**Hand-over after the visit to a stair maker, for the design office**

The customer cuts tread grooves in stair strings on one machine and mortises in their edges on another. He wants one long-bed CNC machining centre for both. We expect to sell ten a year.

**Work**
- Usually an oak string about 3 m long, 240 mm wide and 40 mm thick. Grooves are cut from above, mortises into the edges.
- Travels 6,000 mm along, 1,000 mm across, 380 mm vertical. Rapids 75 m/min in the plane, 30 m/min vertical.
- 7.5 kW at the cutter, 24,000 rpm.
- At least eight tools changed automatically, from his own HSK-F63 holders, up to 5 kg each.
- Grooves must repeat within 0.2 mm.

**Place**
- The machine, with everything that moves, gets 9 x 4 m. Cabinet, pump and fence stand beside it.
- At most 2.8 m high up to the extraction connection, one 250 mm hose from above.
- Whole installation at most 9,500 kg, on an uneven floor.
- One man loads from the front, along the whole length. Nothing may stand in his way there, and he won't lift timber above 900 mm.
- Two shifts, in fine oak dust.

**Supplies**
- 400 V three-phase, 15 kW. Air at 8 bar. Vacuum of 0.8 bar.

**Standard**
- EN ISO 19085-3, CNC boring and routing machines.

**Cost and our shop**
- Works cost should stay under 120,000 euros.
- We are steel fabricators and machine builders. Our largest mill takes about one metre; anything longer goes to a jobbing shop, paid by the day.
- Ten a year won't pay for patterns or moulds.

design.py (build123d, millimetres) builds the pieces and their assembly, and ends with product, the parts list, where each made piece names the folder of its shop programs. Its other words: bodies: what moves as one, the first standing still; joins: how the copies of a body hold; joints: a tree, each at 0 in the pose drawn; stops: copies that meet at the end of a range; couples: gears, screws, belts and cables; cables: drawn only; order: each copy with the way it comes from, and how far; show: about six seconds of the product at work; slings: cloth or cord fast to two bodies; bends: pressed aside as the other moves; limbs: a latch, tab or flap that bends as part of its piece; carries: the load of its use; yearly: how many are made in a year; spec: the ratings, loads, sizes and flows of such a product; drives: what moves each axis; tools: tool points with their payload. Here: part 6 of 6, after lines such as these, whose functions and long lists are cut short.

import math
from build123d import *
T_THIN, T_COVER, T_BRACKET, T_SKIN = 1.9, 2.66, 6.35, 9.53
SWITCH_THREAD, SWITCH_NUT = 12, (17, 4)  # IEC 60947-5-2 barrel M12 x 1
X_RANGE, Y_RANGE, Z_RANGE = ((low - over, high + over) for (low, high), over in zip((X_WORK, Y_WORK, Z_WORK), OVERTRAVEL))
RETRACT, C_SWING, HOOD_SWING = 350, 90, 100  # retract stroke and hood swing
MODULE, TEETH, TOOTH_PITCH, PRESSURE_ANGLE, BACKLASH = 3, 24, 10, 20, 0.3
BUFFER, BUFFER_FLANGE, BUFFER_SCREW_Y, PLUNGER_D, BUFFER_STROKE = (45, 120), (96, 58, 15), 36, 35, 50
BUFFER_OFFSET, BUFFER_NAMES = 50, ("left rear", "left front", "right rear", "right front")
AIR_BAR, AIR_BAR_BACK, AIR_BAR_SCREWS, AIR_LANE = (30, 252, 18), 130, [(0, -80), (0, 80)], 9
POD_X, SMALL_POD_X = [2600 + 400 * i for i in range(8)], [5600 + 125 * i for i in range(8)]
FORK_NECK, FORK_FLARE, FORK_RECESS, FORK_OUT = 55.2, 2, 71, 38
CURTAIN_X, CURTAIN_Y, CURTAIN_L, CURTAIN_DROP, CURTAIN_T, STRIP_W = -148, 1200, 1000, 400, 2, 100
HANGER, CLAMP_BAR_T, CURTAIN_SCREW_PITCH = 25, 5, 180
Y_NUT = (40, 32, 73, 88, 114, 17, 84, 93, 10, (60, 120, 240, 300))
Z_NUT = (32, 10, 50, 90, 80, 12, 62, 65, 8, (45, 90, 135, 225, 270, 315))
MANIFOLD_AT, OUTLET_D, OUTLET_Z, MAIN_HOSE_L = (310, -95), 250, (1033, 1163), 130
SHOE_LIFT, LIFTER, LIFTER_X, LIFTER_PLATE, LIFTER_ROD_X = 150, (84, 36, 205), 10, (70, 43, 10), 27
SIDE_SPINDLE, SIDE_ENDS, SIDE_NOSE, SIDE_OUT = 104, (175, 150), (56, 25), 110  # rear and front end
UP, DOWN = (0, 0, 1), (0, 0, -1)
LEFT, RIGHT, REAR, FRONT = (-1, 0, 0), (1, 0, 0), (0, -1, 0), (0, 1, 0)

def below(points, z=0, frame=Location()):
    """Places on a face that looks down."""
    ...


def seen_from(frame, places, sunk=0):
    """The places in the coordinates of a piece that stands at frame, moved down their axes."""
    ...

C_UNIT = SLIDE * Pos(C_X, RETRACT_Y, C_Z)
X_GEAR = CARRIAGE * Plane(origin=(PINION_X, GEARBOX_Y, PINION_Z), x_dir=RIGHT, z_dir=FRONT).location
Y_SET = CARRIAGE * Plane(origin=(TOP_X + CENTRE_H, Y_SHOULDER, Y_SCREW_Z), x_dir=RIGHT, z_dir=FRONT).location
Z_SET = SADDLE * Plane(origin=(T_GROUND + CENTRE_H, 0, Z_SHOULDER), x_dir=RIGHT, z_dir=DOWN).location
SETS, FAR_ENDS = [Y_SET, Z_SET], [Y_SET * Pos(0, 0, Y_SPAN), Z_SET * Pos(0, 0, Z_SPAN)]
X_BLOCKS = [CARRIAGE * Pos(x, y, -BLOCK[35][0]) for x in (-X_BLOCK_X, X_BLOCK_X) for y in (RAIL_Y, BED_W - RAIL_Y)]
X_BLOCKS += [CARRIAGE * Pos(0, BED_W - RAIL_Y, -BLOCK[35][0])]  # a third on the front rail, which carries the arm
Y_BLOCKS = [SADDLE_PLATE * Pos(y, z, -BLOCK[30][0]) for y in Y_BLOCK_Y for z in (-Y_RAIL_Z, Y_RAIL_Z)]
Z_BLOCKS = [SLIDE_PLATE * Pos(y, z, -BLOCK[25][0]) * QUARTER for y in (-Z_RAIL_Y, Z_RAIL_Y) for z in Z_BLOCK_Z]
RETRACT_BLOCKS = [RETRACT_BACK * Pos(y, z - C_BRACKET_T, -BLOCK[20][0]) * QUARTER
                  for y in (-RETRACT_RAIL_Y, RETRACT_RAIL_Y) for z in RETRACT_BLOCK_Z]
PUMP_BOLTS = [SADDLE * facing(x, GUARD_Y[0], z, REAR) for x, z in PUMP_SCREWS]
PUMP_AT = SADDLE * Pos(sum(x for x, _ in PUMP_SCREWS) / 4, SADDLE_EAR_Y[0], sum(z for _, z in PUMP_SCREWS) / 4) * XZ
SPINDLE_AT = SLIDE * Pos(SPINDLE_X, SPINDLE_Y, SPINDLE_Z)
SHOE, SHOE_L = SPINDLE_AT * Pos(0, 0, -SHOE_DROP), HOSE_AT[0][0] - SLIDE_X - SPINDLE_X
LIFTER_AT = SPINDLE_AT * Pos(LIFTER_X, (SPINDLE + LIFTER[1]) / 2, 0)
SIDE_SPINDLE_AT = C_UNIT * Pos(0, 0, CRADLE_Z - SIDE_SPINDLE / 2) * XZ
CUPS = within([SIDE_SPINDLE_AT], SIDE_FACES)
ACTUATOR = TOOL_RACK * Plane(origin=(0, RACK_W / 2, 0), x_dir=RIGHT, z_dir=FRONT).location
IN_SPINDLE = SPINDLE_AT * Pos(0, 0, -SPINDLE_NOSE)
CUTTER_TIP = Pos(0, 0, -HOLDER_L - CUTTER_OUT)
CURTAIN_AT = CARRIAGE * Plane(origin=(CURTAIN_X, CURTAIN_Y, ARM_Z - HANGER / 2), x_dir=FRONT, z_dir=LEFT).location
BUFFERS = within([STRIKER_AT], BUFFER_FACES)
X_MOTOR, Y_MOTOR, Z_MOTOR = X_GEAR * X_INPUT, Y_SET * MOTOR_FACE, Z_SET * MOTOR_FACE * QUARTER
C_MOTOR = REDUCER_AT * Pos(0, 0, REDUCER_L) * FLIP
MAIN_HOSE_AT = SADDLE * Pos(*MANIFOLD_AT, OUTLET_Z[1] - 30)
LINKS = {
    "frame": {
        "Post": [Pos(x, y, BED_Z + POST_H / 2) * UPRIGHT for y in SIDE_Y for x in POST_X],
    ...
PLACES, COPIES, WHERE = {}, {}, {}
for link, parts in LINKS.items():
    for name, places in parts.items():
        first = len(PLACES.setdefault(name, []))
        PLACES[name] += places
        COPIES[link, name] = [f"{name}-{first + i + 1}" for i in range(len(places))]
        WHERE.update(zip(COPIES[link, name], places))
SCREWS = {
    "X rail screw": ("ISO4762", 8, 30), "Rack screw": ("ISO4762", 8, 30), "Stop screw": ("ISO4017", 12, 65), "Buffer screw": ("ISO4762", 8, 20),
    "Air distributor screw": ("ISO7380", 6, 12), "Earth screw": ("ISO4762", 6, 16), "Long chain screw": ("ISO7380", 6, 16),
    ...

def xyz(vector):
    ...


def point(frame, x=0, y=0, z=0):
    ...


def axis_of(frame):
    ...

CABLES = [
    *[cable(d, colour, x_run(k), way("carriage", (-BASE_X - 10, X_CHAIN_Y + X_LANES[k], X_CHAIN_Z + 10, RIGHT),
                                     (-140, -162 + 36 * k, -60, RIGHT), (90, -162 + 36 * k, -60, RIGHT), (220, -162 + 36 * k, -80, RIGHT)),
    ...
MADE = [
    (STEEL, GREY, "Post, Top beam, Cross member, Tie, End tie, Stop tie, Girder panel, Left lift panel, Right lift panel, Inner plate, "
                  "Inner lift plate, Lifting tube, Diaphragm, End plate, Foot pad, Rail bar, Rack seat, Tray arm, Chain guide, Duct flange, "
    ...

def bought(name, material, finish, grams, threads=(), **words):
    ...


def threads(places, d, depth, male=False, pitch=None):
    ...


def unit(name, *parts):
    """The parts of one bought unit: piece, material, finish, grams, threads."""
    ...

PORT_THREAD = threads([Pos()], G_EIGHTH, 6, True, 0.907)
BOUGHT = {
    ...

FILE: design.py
    "Pinion key": bought("parallel key DIN6885 A 10 x 8 x 32, steel C45", "steel C45", "steel", 19),
    "Hood key": bought("parallel key DIN6885 A 5 x 5 x 16, steel C45", "steel C45", "steel", 3),
    # Holder and cutter are sold apart and put together at the presetter
    **unit("preset tool: collet chuck HSK-F63 ER32 with carbide-tipped router cutter 16 x 85",
           ("Tool holder", "steel", "steel", 1000), ("Cutter", "steel", "steel", 115)),
    "Side cutter": bought("carbide-tipped mortising cutter 16 x 85, two flutes", "steel", "steel", 115),
    "Surfacing tool": bought("surfacing cutter 100 with three carbide knives, on an arbor HSK-F63 190 long, 12000 rpm", "steel", "steel", 3200),
    "Pod valve": bought("self-closing vacuum check valve G1/8, 8 mm tube, with sealing ring", "brass", "nickel", 32, PORT_THREAD),
    "Pod fitting": bought("push-in pneumatic fitting G1/8, 8 mm tube, straight, 10 bar", "brass", "nickel", 17, PORT_THREAD),
    "Vacuum valve": bought("vacuum solenoid valve 3/2, bore 20, normally open, 24 V 18 W, push-in socket 32", "aluminium", "#1d1e21 paint", 950),
    "Vacuum switch": bought("vacuum switch G1/8 with display, 24 V, two outputs", "brass", "black plastic", 70, PORT_THREAD),
    **unit("flat push-button in box 68 x 68, 24 V, 1 NO",
           ("Vacuum button box", "PC", "#c8c8c4 plastic", 130), ("Vacuum button", "PA6", "black plastic", 15)),
    "Bed connector": bought("modular heavy-duty socket for 400 V 25 A and 24 V 10 A", "aluminium", "#9a9ca0 paint", 1200),
    "Earth terminal": bought("bare ring terminal 10 mm2, M6", "copper, tinned", "tin", 3.6),
    "Earth washer": bought("serrated lock washer DIN 6798 A 6.4", "spring steel", "zinc steel", 0.4),
    "Air distributor": bought("compressed air distribution bar, three push-in ports, 10 bar", "aluminium", "aluminium", 330, threads(below(AIR_BAR_SCREWS), 6, 12)),
    "Limit switch": bought("inductive proximity switch M12 x 1, 24 V, 4 mm on all metals", "brass", "nickel", 30, threads([Pos(0, 0, 50)], SWITCH_THREAD, 50, True, 1)),
    "Sensor distributor": bought("sensor distribution box 8 x M12, 24 V", "PA6", "black plastic", 130),
    "Valve island": bought("valve island, eight solenoid valves 24 V 1 W, 10 bar", "aluminium", "#e4e4e2 paint", 1100),
    "Hood valve": bought("solenoid valve 5/2, 24 V 3 W, 10 bar", "aluminium", "#1d1e21 paint", 450),
    "Filter regulator": bought("air filter and regulator G1/4 with gauge and bracket, 10 bar", "aluminium", "#ececea paint", 650),
    "Lube pump": bought("central grease pump 24 V 20 W, 0.5 litre", "aluminium", "#c8c8c4 paint", 2400, threads(seen_from(PUMP_AT, PUMP_BOLTS, T_THIN), 6, 13)),
    "Grommet": bought("rubber membrane grommet 22, for lines of 5 to 10, IP54", "rubber", "black rubber", 4),
    "Brush": bought("flexible strip brush 87 high with edge clip", "PA6 bristles", "black plastic", 160),
    "Side brush": bought("flexible strip brush 62 high with edge clip", "PA6 bristles", "black plastic", 100),
    "Pipe wiper": bought("rubber lip sleeve 114 to 100", "rubber", "black rubber", 40),
    "Suction gate": bought("pneumatic blast gate 80, spring-closed, 10 bar, with a collar and lock clip for pipe 115", "aluminium", "aluminium", 1100),
    "Rear elbow": bought("extraction elbow 80, R80", "aluminium", "aluminium", 170),
    "Front elbow": bought("extraction elbow 80, R80, with one long leg", "aluminium", "aluminium", 240),
    "Branch hose": bought("polyurethane spiral suction hose 115", "rubber (PU)", "#e0cfb2 rubber", 260),
    "Main hose": bought("polyurethane spiral suction hose 250", "rubber (PU)", "#d8bf9a rubber", 380),
    "Branch clip": bought("worm-drive hose clip 110 to 130", "stainless steel", "steel", 40),
    "Main clip": bought("worm-drive hose clip 240 to 260", "stainless steel", "steel", 75),
    "Manifold": bought("extraction duct junction 250 to 3 x 115, ordered with a lug", "galvanised steel", "#dcdcda paint", 4800),
    "Stair string": bought("oak blank for a stair string", "oak", "oak", 20000, prop=True),
}


def every(name, link=None):
    return [copy for (on, piece), names in COPIES.items() if piece == name and link in (None, on) for copy in names]


def joined(how, name, *others, count=1, link=None):
    """Each copy joined to the nearest copies of the other pieces."""
    pool = [copy for other in others for copy in every(other, link)]
    return [[copy, other, how] for copy in every(name, link)
            for other in sorted(pool, key=lambda c: (WHERE[c].position - WHERE[copy].position).length)[:count]]


def paired(how, first, second):
    return [[a, b, how] for a, b in zip(first, second)]


PANELS, SKINS = ("Girder panel", "Left lift panel", "Right lift panel"), ("Inner plate", "Inner lift plate")
# Steel: MAG fillet and butt welds, stitched on thin sheet. The aluminium hood: TIG.
# Runway and carriage are stress-relieved after welding, and their seats are then cut in one clamping on a jobbing shop's portal mill.
# The plate for saddle and slide is bought stress-relieved and levelled.
WELDS = [
    ("Post", ["Top beam"], 1), ("Cross member", ["Top beam"], 2), ("Tie", ["Post"], 2), ("End tie", ["Post"], 2), ("Stop tie", ["Post"], 2),
    *[(panel, ["Post"], 2) for panel in PANELS], *[(skin, PANELS, 1) for skin in SKINS],
    ("Diaphragm", ["Tie"], 1), ("Diaphragm", ["Cross member"], 1), ("End plate", ["Post"], 2),
    ("Lifting tube", PANELS[1:], 1),
    ("Duct flange", ["Tray arm"], 1), ("Supply duct", ["Duct flange"], 1), ("Sill pad", ["Post"], 1), ("Sill flange", ["Sill"], 1),
    ("Joist", ["Rear table beam"], 1), ("Joist", ["Front table beam"], 1), ("Short deck", ["Rear table beam"], 1),
    ("Short deck", ["Front table beam"], 1), ("Long deck", ["Rear table beam"], 1), ("Long deck", ["Front table beam"], 1),
    ("Vacuum rail", ["Rear table beam"], 2), ("Pod rail", ["Rear table beam"], 2), ("Nut strip", ["Tray arm"], 1),
    ("Rack beam", ["Rack side"], 2), ("Fork bar", ["Rack side"], 2), ("Hood cheek", ["Rack hood"], 1), ("Hood hub", ["Hood cheek"], 1),
    *[(name, ["Carriage base"], 1) for name in ("Rear wall", "Left side", "Right side", "Bulkhead", "Left rib", "Right rib")],
    *[(name, ["Left side", "Right side"], 2) for name in ("Rear wall", "Arm top", "Arm floor", "Bulkhead", "Arm rib", "Arm cap")],
    ("Left rib", ["Left side"], 1), ("Right rib", ["Right side"], 1), ("Y rail seat", ["Right side"], 1), ("Curtain hanger", ["Arm floor"], 1),
    ("Drive plate", ["Drive flange"], 1), ("Drive cheek", ["Drive flange"], 1), ("Shelf web", ["Shelf"], 1), ("Apron", ["Shelf"], 1),
    ("Guard arm", ["Guard flange"], 1), ("Mast", ["Guard arm"], 1), ("Mast stay", ["Mast"], 1), ("Guard roof", ["Guard"], 1),
    ("Hose spigot", ["Guard roof"], 1), ("Suction sleeve", ["Guard roof"], 1),
]
JOINS = [
    *[join for name, others, count in WELDS for join in joined("weld", name, *others, count=count)],
    *paired("weld", every("Foot pad"), every("Post") + every("Sill")),
    *paired("weld", every("Table leg"), 2 * every("Sill")),
    *paired("weld", every("Table leg"), [f"{side} table beam-{i}" for side in ("Rear", "Front") for i in (1, 1, 1, 2, 2, 2)]),
    *paired("weld", every("Tube cap"), every("Sill") + every("Rear table beam") + every("Front table beam")),
    *paired("weld", every("Rack side"), ["Rear table beam-2", "Front table beam-2"]),
    *paired("weld", every("Vacuum cap") + every("Vacuum tail"), [f"{name} rail-1" for name in ("Vacuum", "Vacuum", "Pod", "Pod", "Vacuum", "Pod")]),
    *paired("weld", every("Earth boss"), ["Tray arm-8", "End plate-2", "Table leg-6"]),
    *paired("weld", ["Top beam-1", "Top beam-3", "Rear table beam-1", "Front table beam-1"],
            ["Top beam-2", "Top beam-4", "Rear table beam-2", "Front table beam-2"]),
    *paired("weld", every("Rail bar"), [f"Top beam-{i}" for i in (1, 1, 2, 4, 4, 3)]),
    *paired("weld", every("Rack seat"), [f"Top beam-{i}" for i in (1, 1, 2, 2)]),
    *paired("weld", every("Tray arm"), ["Post-1", "Girder panel-1", "Left lift panel-1", "Girder panel-2", "Right lift panel-1",
                                        "Girder panel-3", "Post-6", "Post-6"]),
    *paired("weld", 4 * every("Chain guide"), every("Tray arm")),
    *paired("weld", ["Tray floor-1", "Tray floor-2", "Tray floor-2"], every("Tray arm")[1:]),
    *joined("weld", "Tray floor", "Chain guide"),
    *joined("press", "Rack dowel", "Rack seat"), *joined("press", "Standoff", "Junction box"),
    *joined("press", "Clinch nut", "Junction box"), *joined("press", "Hood bush", "Hood hub"), *joined("press", "Duct grommet", "Supply duct"),
    *joined("snap", "Window trim", "Left cover"), *joined("snap", "Inlet trim", "Junction box"),
    *paired("glue", every("Stop socket"), every("Short sheet") + sorted(3 * every("Long sheet"))), *joined("rests", "Stop pin", "Long deck"),
    *joined("glue", "Large pod facing", "Large pod"), *joined("glue", "Small pod facing", "Small pod"), *joined("glue", "Lid seal", "Junction lid"),
    *paired("press", every("Dowel"), 6 * ["Saddle-1"] + 4 * ["Z slide-1"] + 2 * ["Main spindle-1"] + 3 * ["Z slide-1"] + 2 * ["Retract plate-1"]),
    *paired("glue", sorted(2 * every("X rail strip")), every("X rail")),
    *joined("glue", "Y rail strip", "Y rail"), *joined("glue", "Z rail strip", "Z rail"), *joined("press", "Access plug", "Arm top"),
    ["Vacuum valve-1", "Vacuum tail-1", "press"], ["Pipe wiper-1", "Suction sleeve-1", "press"], *joined("clamp", "Suction gate", "Hose spigot"),
    *paired("glue", every("Rear elbow") + every("Front elbow"), every("Side hood")), *joined("clamp", "Side brush", "Side hood"),
    *joined("glue", "Large pod seal", "Large pod"), *joined("glue", "Small pod seal", "Small pod"),
    *paired("glue", every("Y buffer") + every("Ring buffer"), [f"{name}-{i}" for i in (1, 2) for name in ("Bearing cap", "Floating housing")]),
    *joined("glue", "Suction pipe", "Dust shoe"),
    *[join for size in ("Large", "Small") for join in joined("rests", f"{size} pod facing", "Long sheet")[::2]],
    *paired("rests", 8 * every("Stair string"), every("Large pod facing")[1::2]),
    *joined("snap", "Tool holder", "Tool fork", link="frame"), *joined("snap", "Surfacing tool", "Tool fork"), *joined("snap", "Grommet", "Junction box"),
    # Each side cutter sits in a collet, and the holder is drawn in by the spindle's gripper and disc springs
    *joined("clamp", "Side cutter", "Side spindle shaft"), ["Tool holder-8", "Main spindle shaft-1", "clamp"], ["Brush-1", "Dust shoe-1", "clamp"],
    *paired("press", ["Pinion-1", "Pinion key-1", "Hood key-1"], ["X gearbox output-1", "X gearbox output-1", "Hood actuator shaft-1"]),
    *paired("clamp", ["X gearbox input-1", "C reducer input-1"], ["X servo rotor-1", "C servo rotor-1"]),
    *paired("clamp", 2 * every("Coupling"), ["Y servo rotor-1", "Z servo rotor-1", "Y ball screw-1", "Z ball screw-1"]),
    *paired("press", every("Thrust bearing inner ring") + every("Floating bearing inner ring"), 2 * ["Y ball screw-1", "Z ball screw-1"]),
    *paired("snap", every("Circlip"), ["Y ball screw-1", "Z ball screw-1"]),
    *joined("clamp", "Branch clip", "Branch hose"), *joined("clamp", "Main clip", "Main hose"),
    *paired("press", every("Branch hose"), every("Suction sleeve") + every("Hose spigot")),
    *joined("press", "Branch hose", "Manifold"), *joined("press", "Main hose", "Manifold"),
]


def put(names, way, travel=500, link=None):
    """One step for each of the pieces named; their copies don't touch each other."""
    return [{"put": every(name, link) if name in PLACES else [name], "from": list(way), "travel": travel} for name in names.split(", ")]


def singly(names, way, travel=500):
    return [step for name in names.split(", ") for copy in every(name) for step in put(copy, way, travel)]


def along_axis(names, link=None, sign=1, travel=130):
    """Each copy comes in along its own z, as a screw does."""
    steps = []
    for name in names.split(", ") if isinstance(names, str) else [names]:
        ways = {}
        for copy in every(name, link) if isinstance(name, str) else name:
            ways.setdefault(tuple(sign * v + 0 for v in axis_of(WHERE[copy])), []).append(copy)
        steps += [{"put": same, "from": list(way), "travel": travel} for way, same in ways.items()]
    return steps


def together(names, way, travel=500):
    return [{"put": names.split(", "), "from": list(way), "travel": travel}]


def by_path(names, *path):
    """The moves that would take the copies out again."""
    return [{"put": list(names), "path": [list(move) for move in path]}]


def group(name, steps, way=None, travel=600, path=None):
    """Built aside first, then put in as one."""
    return [{"group": name, "steps": steps}, {"put": ["@" + name], **({"path": path} if path else {"from": list(way), "travel": travel})}]


def screw_set_steps(i, axis, link, buffer):
    """A ball screw with its nut housing, bearings, coupling and lantern, built on the bench."""
    far, n = axis_of(SETS[i]), i + 1
    near = [-v + 0 for v in far]
    return [
        *together(f"{axis} ball screw-1, {axis} ball nut-1", RIGHT), *put(f"{axis} nut housing", far, 1300), *along_axis(f"{axis} nut screw"),
        *group(f"{axis} fixed end", [
            *put(f"Fixed housing-{n}", far), *together(f"Thrust bearing inner ring-{n}, Thrust bearing outer ring-{n}", far, 200),
            *put(f"Bearing cap-{n}", far, 200), *along_axis("Cap screw", link), *put(f"{buffer}-1", far, 200)], near, 200),
        *put(f"Lock nut-{n}, Coupling-{n}, Lantern-{n}", near, 200),
        {**by_path(every("Lantern screw", link), xyz(Vector(far) * 80), (200, 0, 0))[0],  # with the nut run out of the way
         "aside": {copy: xyz(Vector(far) * 100) for name in ("ball nut", "nut housing", "nut screw") for copy in every(f"{axis} {name}")}},
        *group(f"{axis} far end", put(f"Floating housing-{n}, {buffer}-2", near), far, 200),
        *together(f"Floating bearing inner ring-{n}, Floating bearing outer ring-{n}", far, 200), *put(f"Circlip-{n}", far, 200)]


def motor_steps(axis, frame, screws, turning):
    """A servo goes in from the side and then onto its pilot; its shaft is clamped through a hole."""
    motor, back = [f"{axis} servo-1", f"{axis} servo rotor-1"], [-60 * v + 0 for v in axis_of(frame)]
    return by_path(motor, back, (400, 0, 0)) + along_axis(screws, travel=330) + along_axis("Clamp screw", turning)


def sliding_on(name, way, travel):
    """Blocks go on from the end of their rails, the farthest first."""
    return [step for copy in sorted(every(name), key=lambda c: WHERE[c].position.dot(Vector(way))) for step in put(copy, way, travel)]


def feet(first, last):
    return [step for i in range(first, last + 1) for step in group(f"foot {i}", put(f"Levelling mount-{i}, Mount nut-{i}", UP), DOWN)]


MOTOR_SCREW, EARTH_STUD_PARTS = every("Motor screw"), "Earth washer, Earth terminal, Earth screw"
DOWELS = every("Dowel")
ORDER = [
    *group("runway", [
        *put("Post, Tie, End tie, Stop tie, Diaphragm", UP, 900),
        *[step for name in PANELS for step in put(name, UP, 900)], *put("Inner plate, Inner lift plate", UP, 900),
        *put("Lifting tube", REAR, 800), *singly("Top beam", UP), *put("Cross member", UP), *along_axis("End plate", sign=-1),
        *singly("Rail bar", UP), *singly("Rack seat", REAR), *put("Sill pad", FRONT),
        *together(", ".join(every("Foot pad")[:12]), DOWN), *put("Tray arm", REAR), *singly("Tray floor", UP, 100), *put("Chain guide", REAR),
        *put("Nut strip, Duct flange, Supply duct", REAR), *along_axis(every("Earth boss")[:2]), *feet(1, 12)], UP),
    *group("table", [
        *put("Sill", UP), *put("Sill flange", REAR), *put("Table leg", UP), *singly("Rear table beam, Front table beam", UP), *put("Joist", UP),
        *put("Vacuum rail, Pod rail", REAR), *along_axis("Tube cap, Vacuum cap, Vacuum tail"), *put("Earth boss-3", RIGHT),
        *put("Rack side", RIGHT, 700), *put("Rack beam, Fork bar", UP),
        *singly("Short deck, Long deck", UP), *together(", ".join(every("Foot pad")[12:]), DOWN),
        *feet(13, 18), *along_axis("Pod valve, Vacuum switch, Vacuum valve")], FRONT),
    *along_axis("Sill washer, Sill bolt"), *singly("Short sheet, Long sheet", UP), *along_axis("Sheet washer, Sheet screw, Stop socket"),
    *singly("X rail", UP), *along_axis("X rail screw, X rail strip"), *singly("Rack", REAR), *along_axis("Rack screw, Rack dowel"),
    *sliding_on("X block", LEFT, 2100),
    *group("carriage", [
        *put("Carriage base, Left side, Right side, Bulkhead, Arm floor, Arm rib, Arm cap, Arm top", UP), *put("Rear wall", REAR),
        *put("Left rib, Right rib", FRONT, 1200), *put("Y rail seat", RIGHT), *put("Curtain hanger, Striker", DOWN), *along_axis("Striker screw"),
        *[step for i in range(1, 5) for step in together(f"End buffer-{i}, Buffer plunger-{i}", LEFT if i < 3 else RIGHT)],
        *along_axis("Buffer screw"),
        *together("Limit switch-1, Limit switch-2", DOWN), *put("Limit switch-3, Switch nut-3, Limit switch-4, Switch nut-4", RIGHT),
        *by_path(["Switch nut-1"], (0, 0, 40), (-300, 0, 0)), *by_path(["Switch nut-2"], (0, 0, 40), (300, 0, 0)),
        *along_axis(EARTH_STUD_PARTS, "carriage")], UP),
    *by_path(every("X block screw")[:8], (0, 0, 60), (-300, 0, 0)), *by_path(every("X block screw")[8:16], (0, 0, 60), (300, 0, 0)),
    *along_axis(every("X block screw")[16:], travel=450), *along_axis("Access plug"),
    *put("End stop", UP), *along_axis("Stop screw"),
    *by_path(every("Sensor distributor", "carriage"), (0, 0, 30), (-130, 45, 0), (0, 0, 450)),
    *by_path(every("Distributor screw", "carriage"), (0, 0, 60), (-130, 45, 0), (0, 0, 450)),
    *group("x drive", [
        *put("Drive flange, Drive plate, Drive cheek", DOWN),
        *group("gearbox", together("X gearbox-1, X gearbox output-1, X gearbox input-1", UP) + put("Pinion guard", FRONT)
               + along_axis("Guard set screw") + by_path(every("Pinion key"), (8, 0, 0), (0, 200, 0)) + put("Pinion", FRONT), DOWN),
        *along_axis("Gearbox washer, Gearbox screw"), *put("Jack plate", DOWN), *along_axis("Jack plate screw"),
        *group("jack", put("Jack screw, Jack nut", UP), DOWN, 200)], path=[[0, 0, -20], [0, -500, 0]]),
    *by_path(every("Drive flange screw")[:2], (0, 0, -60), (-300, 0, 0), (0, -500, 0)),
    *by_path(every("Drive flange screw")[2:], (0, 0, -60), (300, 0, 0), (0, -500, 0)), *motor_steps("X", X_MOTOR, MOTOR_SCREW[:4], "x rotor"),
    *along_axis("Lubricator"), *put("Y rail", RIGHT), *along_axis("Y rail screw, Y rail strip"), *sliding_on("Y block", FRONT, 800),
    *group("y screw set", screw_set_steps(0, "Y", "carriage", "Y buffer"), RIGHT), *along_axis("Housing screw", "carriage"),
    *motor_steps("Y", Y_MOTOR, MOTOR_SCREW[4:8], "y screw"),
    *group("saddle", put("Saddle", RIGHT) + along_axis("Dowel", "saddle") + put("Z rail rib", RIGHT) + along_axis("Rib screw")
           + put("Z rail", RIGHT) + along_axis("Z rail screw, Z rail strip") + along_axis("Limit switch, Switch nut", "saddle"), RIGHT),
    *along_axis("Y block screw"), *along_axis("Nut housing screw", "saddle"),
    *along_axis(EARTH_STUD_PARTS, "saddle"), *sliding_on("Z block", UP, 500),
    *group("z screw set", screw_set_steps(1, "Z", "saddle", "Ring buffer"), RIGHT), *along_axis("Housing screw", "saddle"),
    *motor_steps("Z", Z_MOTOR, MOTOR_SCREW[8:12], "z screw"),
    *group("slide", put("Z slide", RIGHT) + along_axis(DOWELS[6:10] + DOWELS[12:15]) + put("Cylinder foot, Retract rail", RIGHT) + put("Chain carrier", LEFT)
           + along_axis("Cylinder foot screw, Retract rail screw, Carrier screw")
           + along_axis("Sensor distributor, Distributor screw, " + EARTH_STUD_PARTS, "slide"), RIGHT),
    *along_axis("Z block screw"), *along_axis("Nut housing screw", "slide"), *sliding_on("Retract block", UP, 400),
    *put("Bundle clamp", UP, 200), *along_axis("Bundle screw", travel=20),
    *together("Retract cylinder-1, Piston rod-1", UP, 600), *along_axis("Cylinder screw"), *put("Rod nut, Rod washer", DOWN, 300),
    *group("retract plate", put("Retract plate", RIGHT) + along_axis("Dowel", "c unit", sign=-1), RIGHT), *along_axis("Retract block screw, Cable clip, Clip screw"),
    *group("c unit", [
        *put("C bracket", UP), *put("Rod bush", DOWN),
        *together("C reducer-1, C reducer output-1, C reducer input-1", UP),
        *along_axis("Reducer screw"), *together("C bearing outer ring-1, C bearing inner ring-1", DOWN), *along_axis("C bearing screw"),
        *group("c hub", put("C hub, C spacer", UP), DOWN), *along_axis("C hub screw"), *put("Cradle", DOWN), *along_axis("Cradle screw"),
        *together("Side spindle-1, Side spindle shaft-1", DOWN), *along_axis("Side spindle screw"), *along_axis("Side cutter", sign=-1),
        *group("rear hood", put("Side hood-1, Rear elbow", FRONT) + put("Side brush-1", REAR), REAR, 400),
        *group("front hood", put("Side hood-2, Front elbow", REAR) + put("Side brush-2", FRONT), FRONT, 400), *along_axis("Side hood screw")], DOWN, 400),
    *put("C bracket screw", DOWN, 200), *motor_steps("C", C_MOTOR, MOTOR_SCREW[12:], "c rotor"),
    *group("main spindle", together("Main spindle-1, Main spindle shaft-1", UP)
           + along_axis(DOWELS[10:12], sign=-1) + put("Spindle adapter", LEFT) + along_axis("Spindle screw")
           + along_axis("Limit switch, Switch nut", "slide"), RIGHT),
    *along_axis("Adapter screw"), *together("Shoe cylinder-1, Shoe rod-1", FRONT), *along_axis("Shoe cylinder screw"),
    *group("dust shoe", put("Dust shoe, Suction pipe", UP) + put("Brush", DOWN), path=[[0, 0, -100], [500, 0, 0]]),
    *along_axis("Shoe screw"), *together("Tool holder-8, Cutter-8", DOWN, 200),
    *group("shelf", put("Shelf, Shelf web", DOWN) + put("Apron", REAR) + put("Chain anchor", UP)
           + group("box", put("Junction box", UP) + put("Standoff, Clinch nut", DOWN, 50) + put("Grommet", REAR, 50) + put("Inlet trim", FRONT, 50), UP)
           + put("Cable entry", UP) + along_axis("Box screw, Anchor screw, Entry screw")
           + put("IO board", UP, 60) + along_axis("Board screw") + put("Valve island", REAR) + along_axis("Valve screw")
           + put("Filter regulator", REAR) + along_axis("Filter screw"), LEFT),
    *along_axis("Bracket screw", "saddle"), *put("Chain bracket", LEFT), *along_axis("Bracket screw", "carriage"),
    *along_axis("Duct grommet", travel=30),
    *by_path(every("Cable tray"), (0, 0, 80), (0, -400, 0)), *along_axis("Tray screw"), *put("Bed connector", UP, 200), *along_axis("Connector screw"),
    *put("Air distributor", UP, 200), *along_axis("Air distributor screw"), *along_axis(EARTH_STUD_PARTS, "frame"),
    # The energy chains are unrolled into place
    *[{"put": [f"{axis} chain-1"], "in_place": "threaded"} for axis in "XYZ"], *along_axis("Chain screw, Long chain screw", travel=40),
    *by_path(every("Tray lid"), (0, 0, 30), (0, -400, 0)), *group("lid", put("Junction lid", UP) + along_axis("Lid seal", travel=20), UP), *along_axis("Lid screw"),
    *along_axis("Left cover", sign=-1), *along_axis("Right cover"), *along_axis("Cover screw"), *along_axis("Window trim", sign=-1),
    *put("Curtain, Curtain bar", LEFT), *along_axis("Curtain screw"),
    *group("rear arm", put("Guard flange-1, Guard arm-1", RIGHT) + put("Mast, Mast stay", UP), REAR),
    *group("front arm", put("Guard flange-2, Guard arm-2", RIGHT), FRONT),
    *by_path(every("Guard flange screw")[:2], (50, 0, 0), (0, -300, 0)), *by_path(every("Guard flange screw")[2:], (50, 0, 0), (0, 300, 0)),
    *group("guard", put("Guard, Guard roof, Hose spigot, Suction sleeve", UP, 700) + put("Pipe wiper, Suction gate", DOWN, 100)
           + put("Lube pump", LEFT, 400) + along_axis("Pump screw"), UP, 1200),
    *along_axis("Guard screw"),
    *[step for i in range(1, 4) for step in group(f"hose {i}", put(f"Branch hose-{i}, Branch clip-{2 * i}", UP) + put(f"Branch clip-{2 * i - 1}", DOWN), UP)],
    *put("Manifold", UP), *along_axis("Manifold screw"), *group("main hose", put("Main hose, Main clip", DOWN), UP),
    *put("Tool fork", UP), *along_axis("Fork washer, Fork screw"),
    *[step for i in range(1, 8) for step in by_path([f"Tool holder-{i}", f"Cutter-{i}"], (-FORK_OUT, 0, 0), (0, 0, 300))],
    *by_path(every("Surfacing tool"), (-FORK_OUT, 0, 0), (0, 0, 100), (-FORK_OUT, 0, 0), (0, 0, 300)),
    *put("Hood valve", FRONT), *along_axis("Hood valve screw"),
    *group("hood", put("Rack hood", UP) + put("Hood cheek-1, Hood hub-1", REAR) + put("Hood cheek-2, Hood hub-2", FRONT) + put("Hood bush", REAR), UP),
    *by_path(every("Hood pivot"), (0, 60, 0), (0, 0, -300)), *along_axis("Pivot screw"),
    *group("actuator", together("Hood actuator-1, Hood actuator shaft-1", UP) + put("Hood key", RIGHT), path=[[0, -60, 0], [0, 0, -300]]),
    *along_axis("Actuator screw"), *[step for i in range(1, 5) for step in together(f"Stop button box-{i}, Stop button-{i}", FRONT)],
    *together("Vacuum button box-1, Vacuum button-1", FRONT), *along_axis("Stop button screw"),
    *[step for size, first in (("Large", 0), ("Small", len(POD_X))) for i in range(1, len(POD_X) + 1)
      for step in group(f"{size} pod {i}", put(f"{size} pod-{i}, {size} pod seal-{2 * i}, {size} pod facing-{2 * i}", UP)
                        + put(f"{size} pod seal-{2 * i - 1}, {size} pod facing-{2 * i - 1}", DOWN)
                        + put(f"Pod fitting-{2 * (first + i) - 1}, Pod fitting-{2 * (first + i)}", REAR), UP)],
    *put("Stop pin, Stair string", UP),
]


def hinge(name, on, frame, **words):
    return {"name": name, "type": "hinge", "on": on, "moves": words.pop("moves", name), "at": point(frame), "axis": words.pop("axis", axis_of(frame)), **words}


def slide(name, on, moves, frame, way, travel, **words):
    return {"name": name, "type": "slide", "on": on, "moves": moves, "at": point(frame), "axis": list(way), "range": list(travel), **words}


def geared(follows, drive, ratio, first, second):
    return {"follows": follows, "drive": drive, "ratio": ratio, "between": [first + "-1", second + "-1"], "unit": True}


def drive(joint, case, moving, rated, peak, speed, brake=False):
    return {"joint": joint, "by": [case + "-1", moving + "-1"], "rated": rated, "peak": peak, "speed": speed, "brake": brake}


X_RATIO = -360 / (TEETH * TOOTH_PITCH)
product = {
    "name": "Long-bed cantilever CNC machining centre for stair parts",
    "yearly": 10,
    "pieces": {
        **{name: {"folder": name.lower().replace(" ", "_"), "material": material, "finish": finish}
           for material, finish, names in MADE for name in names.split(", ")},
        **BOUGHT,
        **{name: {"bought": f"{standard} M{size}x{length}"} for name, (standard, size, length) in SCREWS.items()},
    },
    "bodies": {link: [copy for name in parts for copy in COPIES[link, name]] for link, parts in LINKS.items()},
    "joins": JOINS,

    "joints": [
        slide("X", "frame", "carriage", X_BLOCKS[0], RIGHT, X_RANGE),
        slide("Y", "carriage", "saddle", Y_BLOCKS[0], FRONT, Y_RANGE),
        slide("Z", "saddle", "slide", Z_BLOCKS[0], UP, Z_RANGE),
        slide("retract", "slide", "c unit", RETRACT_BLOCKS[0], DOWN, (0, RETRACT)),
        slide("shoe", "slide", "shoe", LIFTER_AT, UP, (0, SHOE_LIFT)),
        *[slide(f"{side} buffer", "carriage", f"{side} plunger", buffer, way, (0, BUFFER_STROKE), holds_by="load")
          for side, buffer, way in zip(BUFFER_NAMES, BUFFERS, (RIGHT, RIGHT, LEFT, LEFT))],
        hinge("C", "c unit", C_UNIT, moves="c head", range=[-C_SWING, C_SWING], after={"retract": RETRACT}),
        hinge("main spindle", "slide", SPINDLE_AT, moves="main shaft"),
        hinge("side spindle", "c head", SIDE_SPINDLE_AT, moves="side shaft"),
        hinge("hood", "frame", ACTUATOR, range=[0, HOOD_SWING]),
        hinge("x pinion", "carriage", X_GEAR), hinge("x rotor", "carriage", X_MOTOR),
        hinge("y screw", "carriage", Y_SET), hinge("z screw", "saddle", Z_SET), hinge("c rotor", "c unit", C_MOTOR, axis=list(UP)),
    ],
    "stops": [
        *[{"joint": "X", "at": X_RANGE[end], "between": [f"Buffer plunger-{2 * end + i}", f"End stop-{end + 1}"]}
          for end in (0, 1) for i in (1, 2)],
        {"joint": "Y", "at": Y_RANGE[0], "between": ["Y ball nut-1", "Y buffer-1"]},
        {"joint": "Y", "at": Y_RANGE[1], "between": ["Y ball nut-1", "Y buffer-2"]},
        {"joint": "Z", "at": Z_RANGE[1], "between": ["Z ball nut-1", "Ring buffer-1"]},
        {"joint": "Z", "at": Z_RANGE[0], "between": ["Z ball nut-1", "Ring buffer-2"]},
        *[{"joint": "shoe", "at": end, "between": ["Shoe rod-1", "Shoe cylinder-1"]} for end in (0, SHOE_LIFT)],
        *[{"joint": f"{side} buffer", "at": end, "between": [f"Buffer plunger-{i}", f"End buffer-{i}"]}
          for i, side in enumerate(BUFFER_NAMES, 1) for end in (0, BUFFER_STROKE)],
        *[{"joint": "retract", "at": end, "between": ["Piston rod-1", "Retract cylinder-1"]} for end in (0, RETRACT)],
    ],
    "couples": [
        geared("x pinion", "X", X_RATIO, "Pinion", "Rack"),
        geared("x rotor", "x pinion", 15, "X gearbox input", "X gearbox output"),
        geared("y screw", "Y", -360 / Y_NUT[1], "Y ball screw", "Y ball nut"),
        geared("z screw", "Z", 360 / Z_NUT[1], "Z ball screw", "Z ball nut"),
        geared("c rotor", "C", 100, "C reducer input", "C reducer output"),
    ],
    "slings": [["X chain-1", "frame", "carriage"], ["Y chain-1", "carriage", "saddle"], ["Z chain-1", "saddle", "slide"]],
    "limbs": [{"name": "curtain", "of": "Curtain-1", "box": [[-CURTAIN_L, HANGER + 1, -1], [CURTAIN_L, CURTAIN_DROP, CURTAIN_T + 1]],
               "at": point(CURTAIN_AT, y=HANGER + 1, z=CURTAIN_T / 2), "axis": list(FRONT), "range": [0, 55]}],
    "bends": [["Side brush-1", "Stair string-1"]],
    "cables": CABLES,
    "drives": [
        drive("X", "X servo", "X servo rotor", 2190, 5500, 1250),
        drive("Y", "Y servo", "Y servo rotor", 1810, 3390, 1250),
        drive("Z", "Z servo", "Z servo rotor", 4500, 13500, 500, True),
        drive("retract", "Retract cylinder", "Piston rod", 990, 990, 300),
        drive("C", "C servo", "C servo rotor", 180, 270, 180, True),
        drive("shoe", "Shoe cylinder", "Shoe rod", 140, 140, 300),
        drive("main spindle", "Main spindle", "Main spindle shaft", 3, 6, 144000),
        drive("side spindle", "Side spindle", "Side spindle shaft", 3, 6, 144000),
        drive("hood", "Hood actuator", "Hood actuator shaft", 18, 18, 60),
    ],
    "tools": [{"on": "Cutter-8", "at": point(IN_SPINDLE * CUTTER_TIP), "payload_kg": 5},
              {"on": "Side cutter-1", "at": point(CUPS[0], z=SIDE_OUT), "payload_kg": 1}],
    "order": ORDER,
    "show": [
        {"move": {"X": 800, "Y": -705, "curtain": 50}, "seconds": 0.8},
        {"move": {"Z": -346, "shoe": 14, "main spindle": 720}, "seconds": 0.6},
        {"move": {"X": 3120, "main spindle": 3600}, "seconds": 1.6},
        {"move": {"Z": 0, "shoe": 0, "main spindle": 3960}, "seconds": 0.5},
        {"move": {"Y": 60, "retract": RETRACT}, "seconds": 0.7},
        {"move": {"C": 90, "side spindle": 720}, "seconds": 0.5},
        {"move": {"C": 0, "side spindle": 1080}, "seconds": 0.4},
        {"move": {"Z": -246, "side spindle": 1440}, "seconds": 0.4},
        {"move": {"Y": 25, "side spindle": 2520}, "seconds": 0.4},
        {"move": {"Y": 80, "side spindle": 2880}, "seconds": 0.3},
        {"move": {"Z": 0, "retract": 0}, "seconds": 0.5},
        {"move": {"X": 4690, "Y": -375, "shoe": SHOE_LIFT, "hood": HOOD_SWING}, "seconds": 0.8},
        {"move": {"Z": -358}, "seconds": 0.5},
    ],
    "carries": [{"on": ["Long sheet-2"], "newtons": 3000}],
    "spec": {"grams": 8640000, "volts": 400, "watts": 15000,
             "flows": [{"of": "air", "bar": 0.03, "bore": 100, "in": point(SHOE, SHOE_L, 0, 10), "out": point(MAIN_HOSE_AT, z=MAIN_HOSE_L - 10)}]},
}
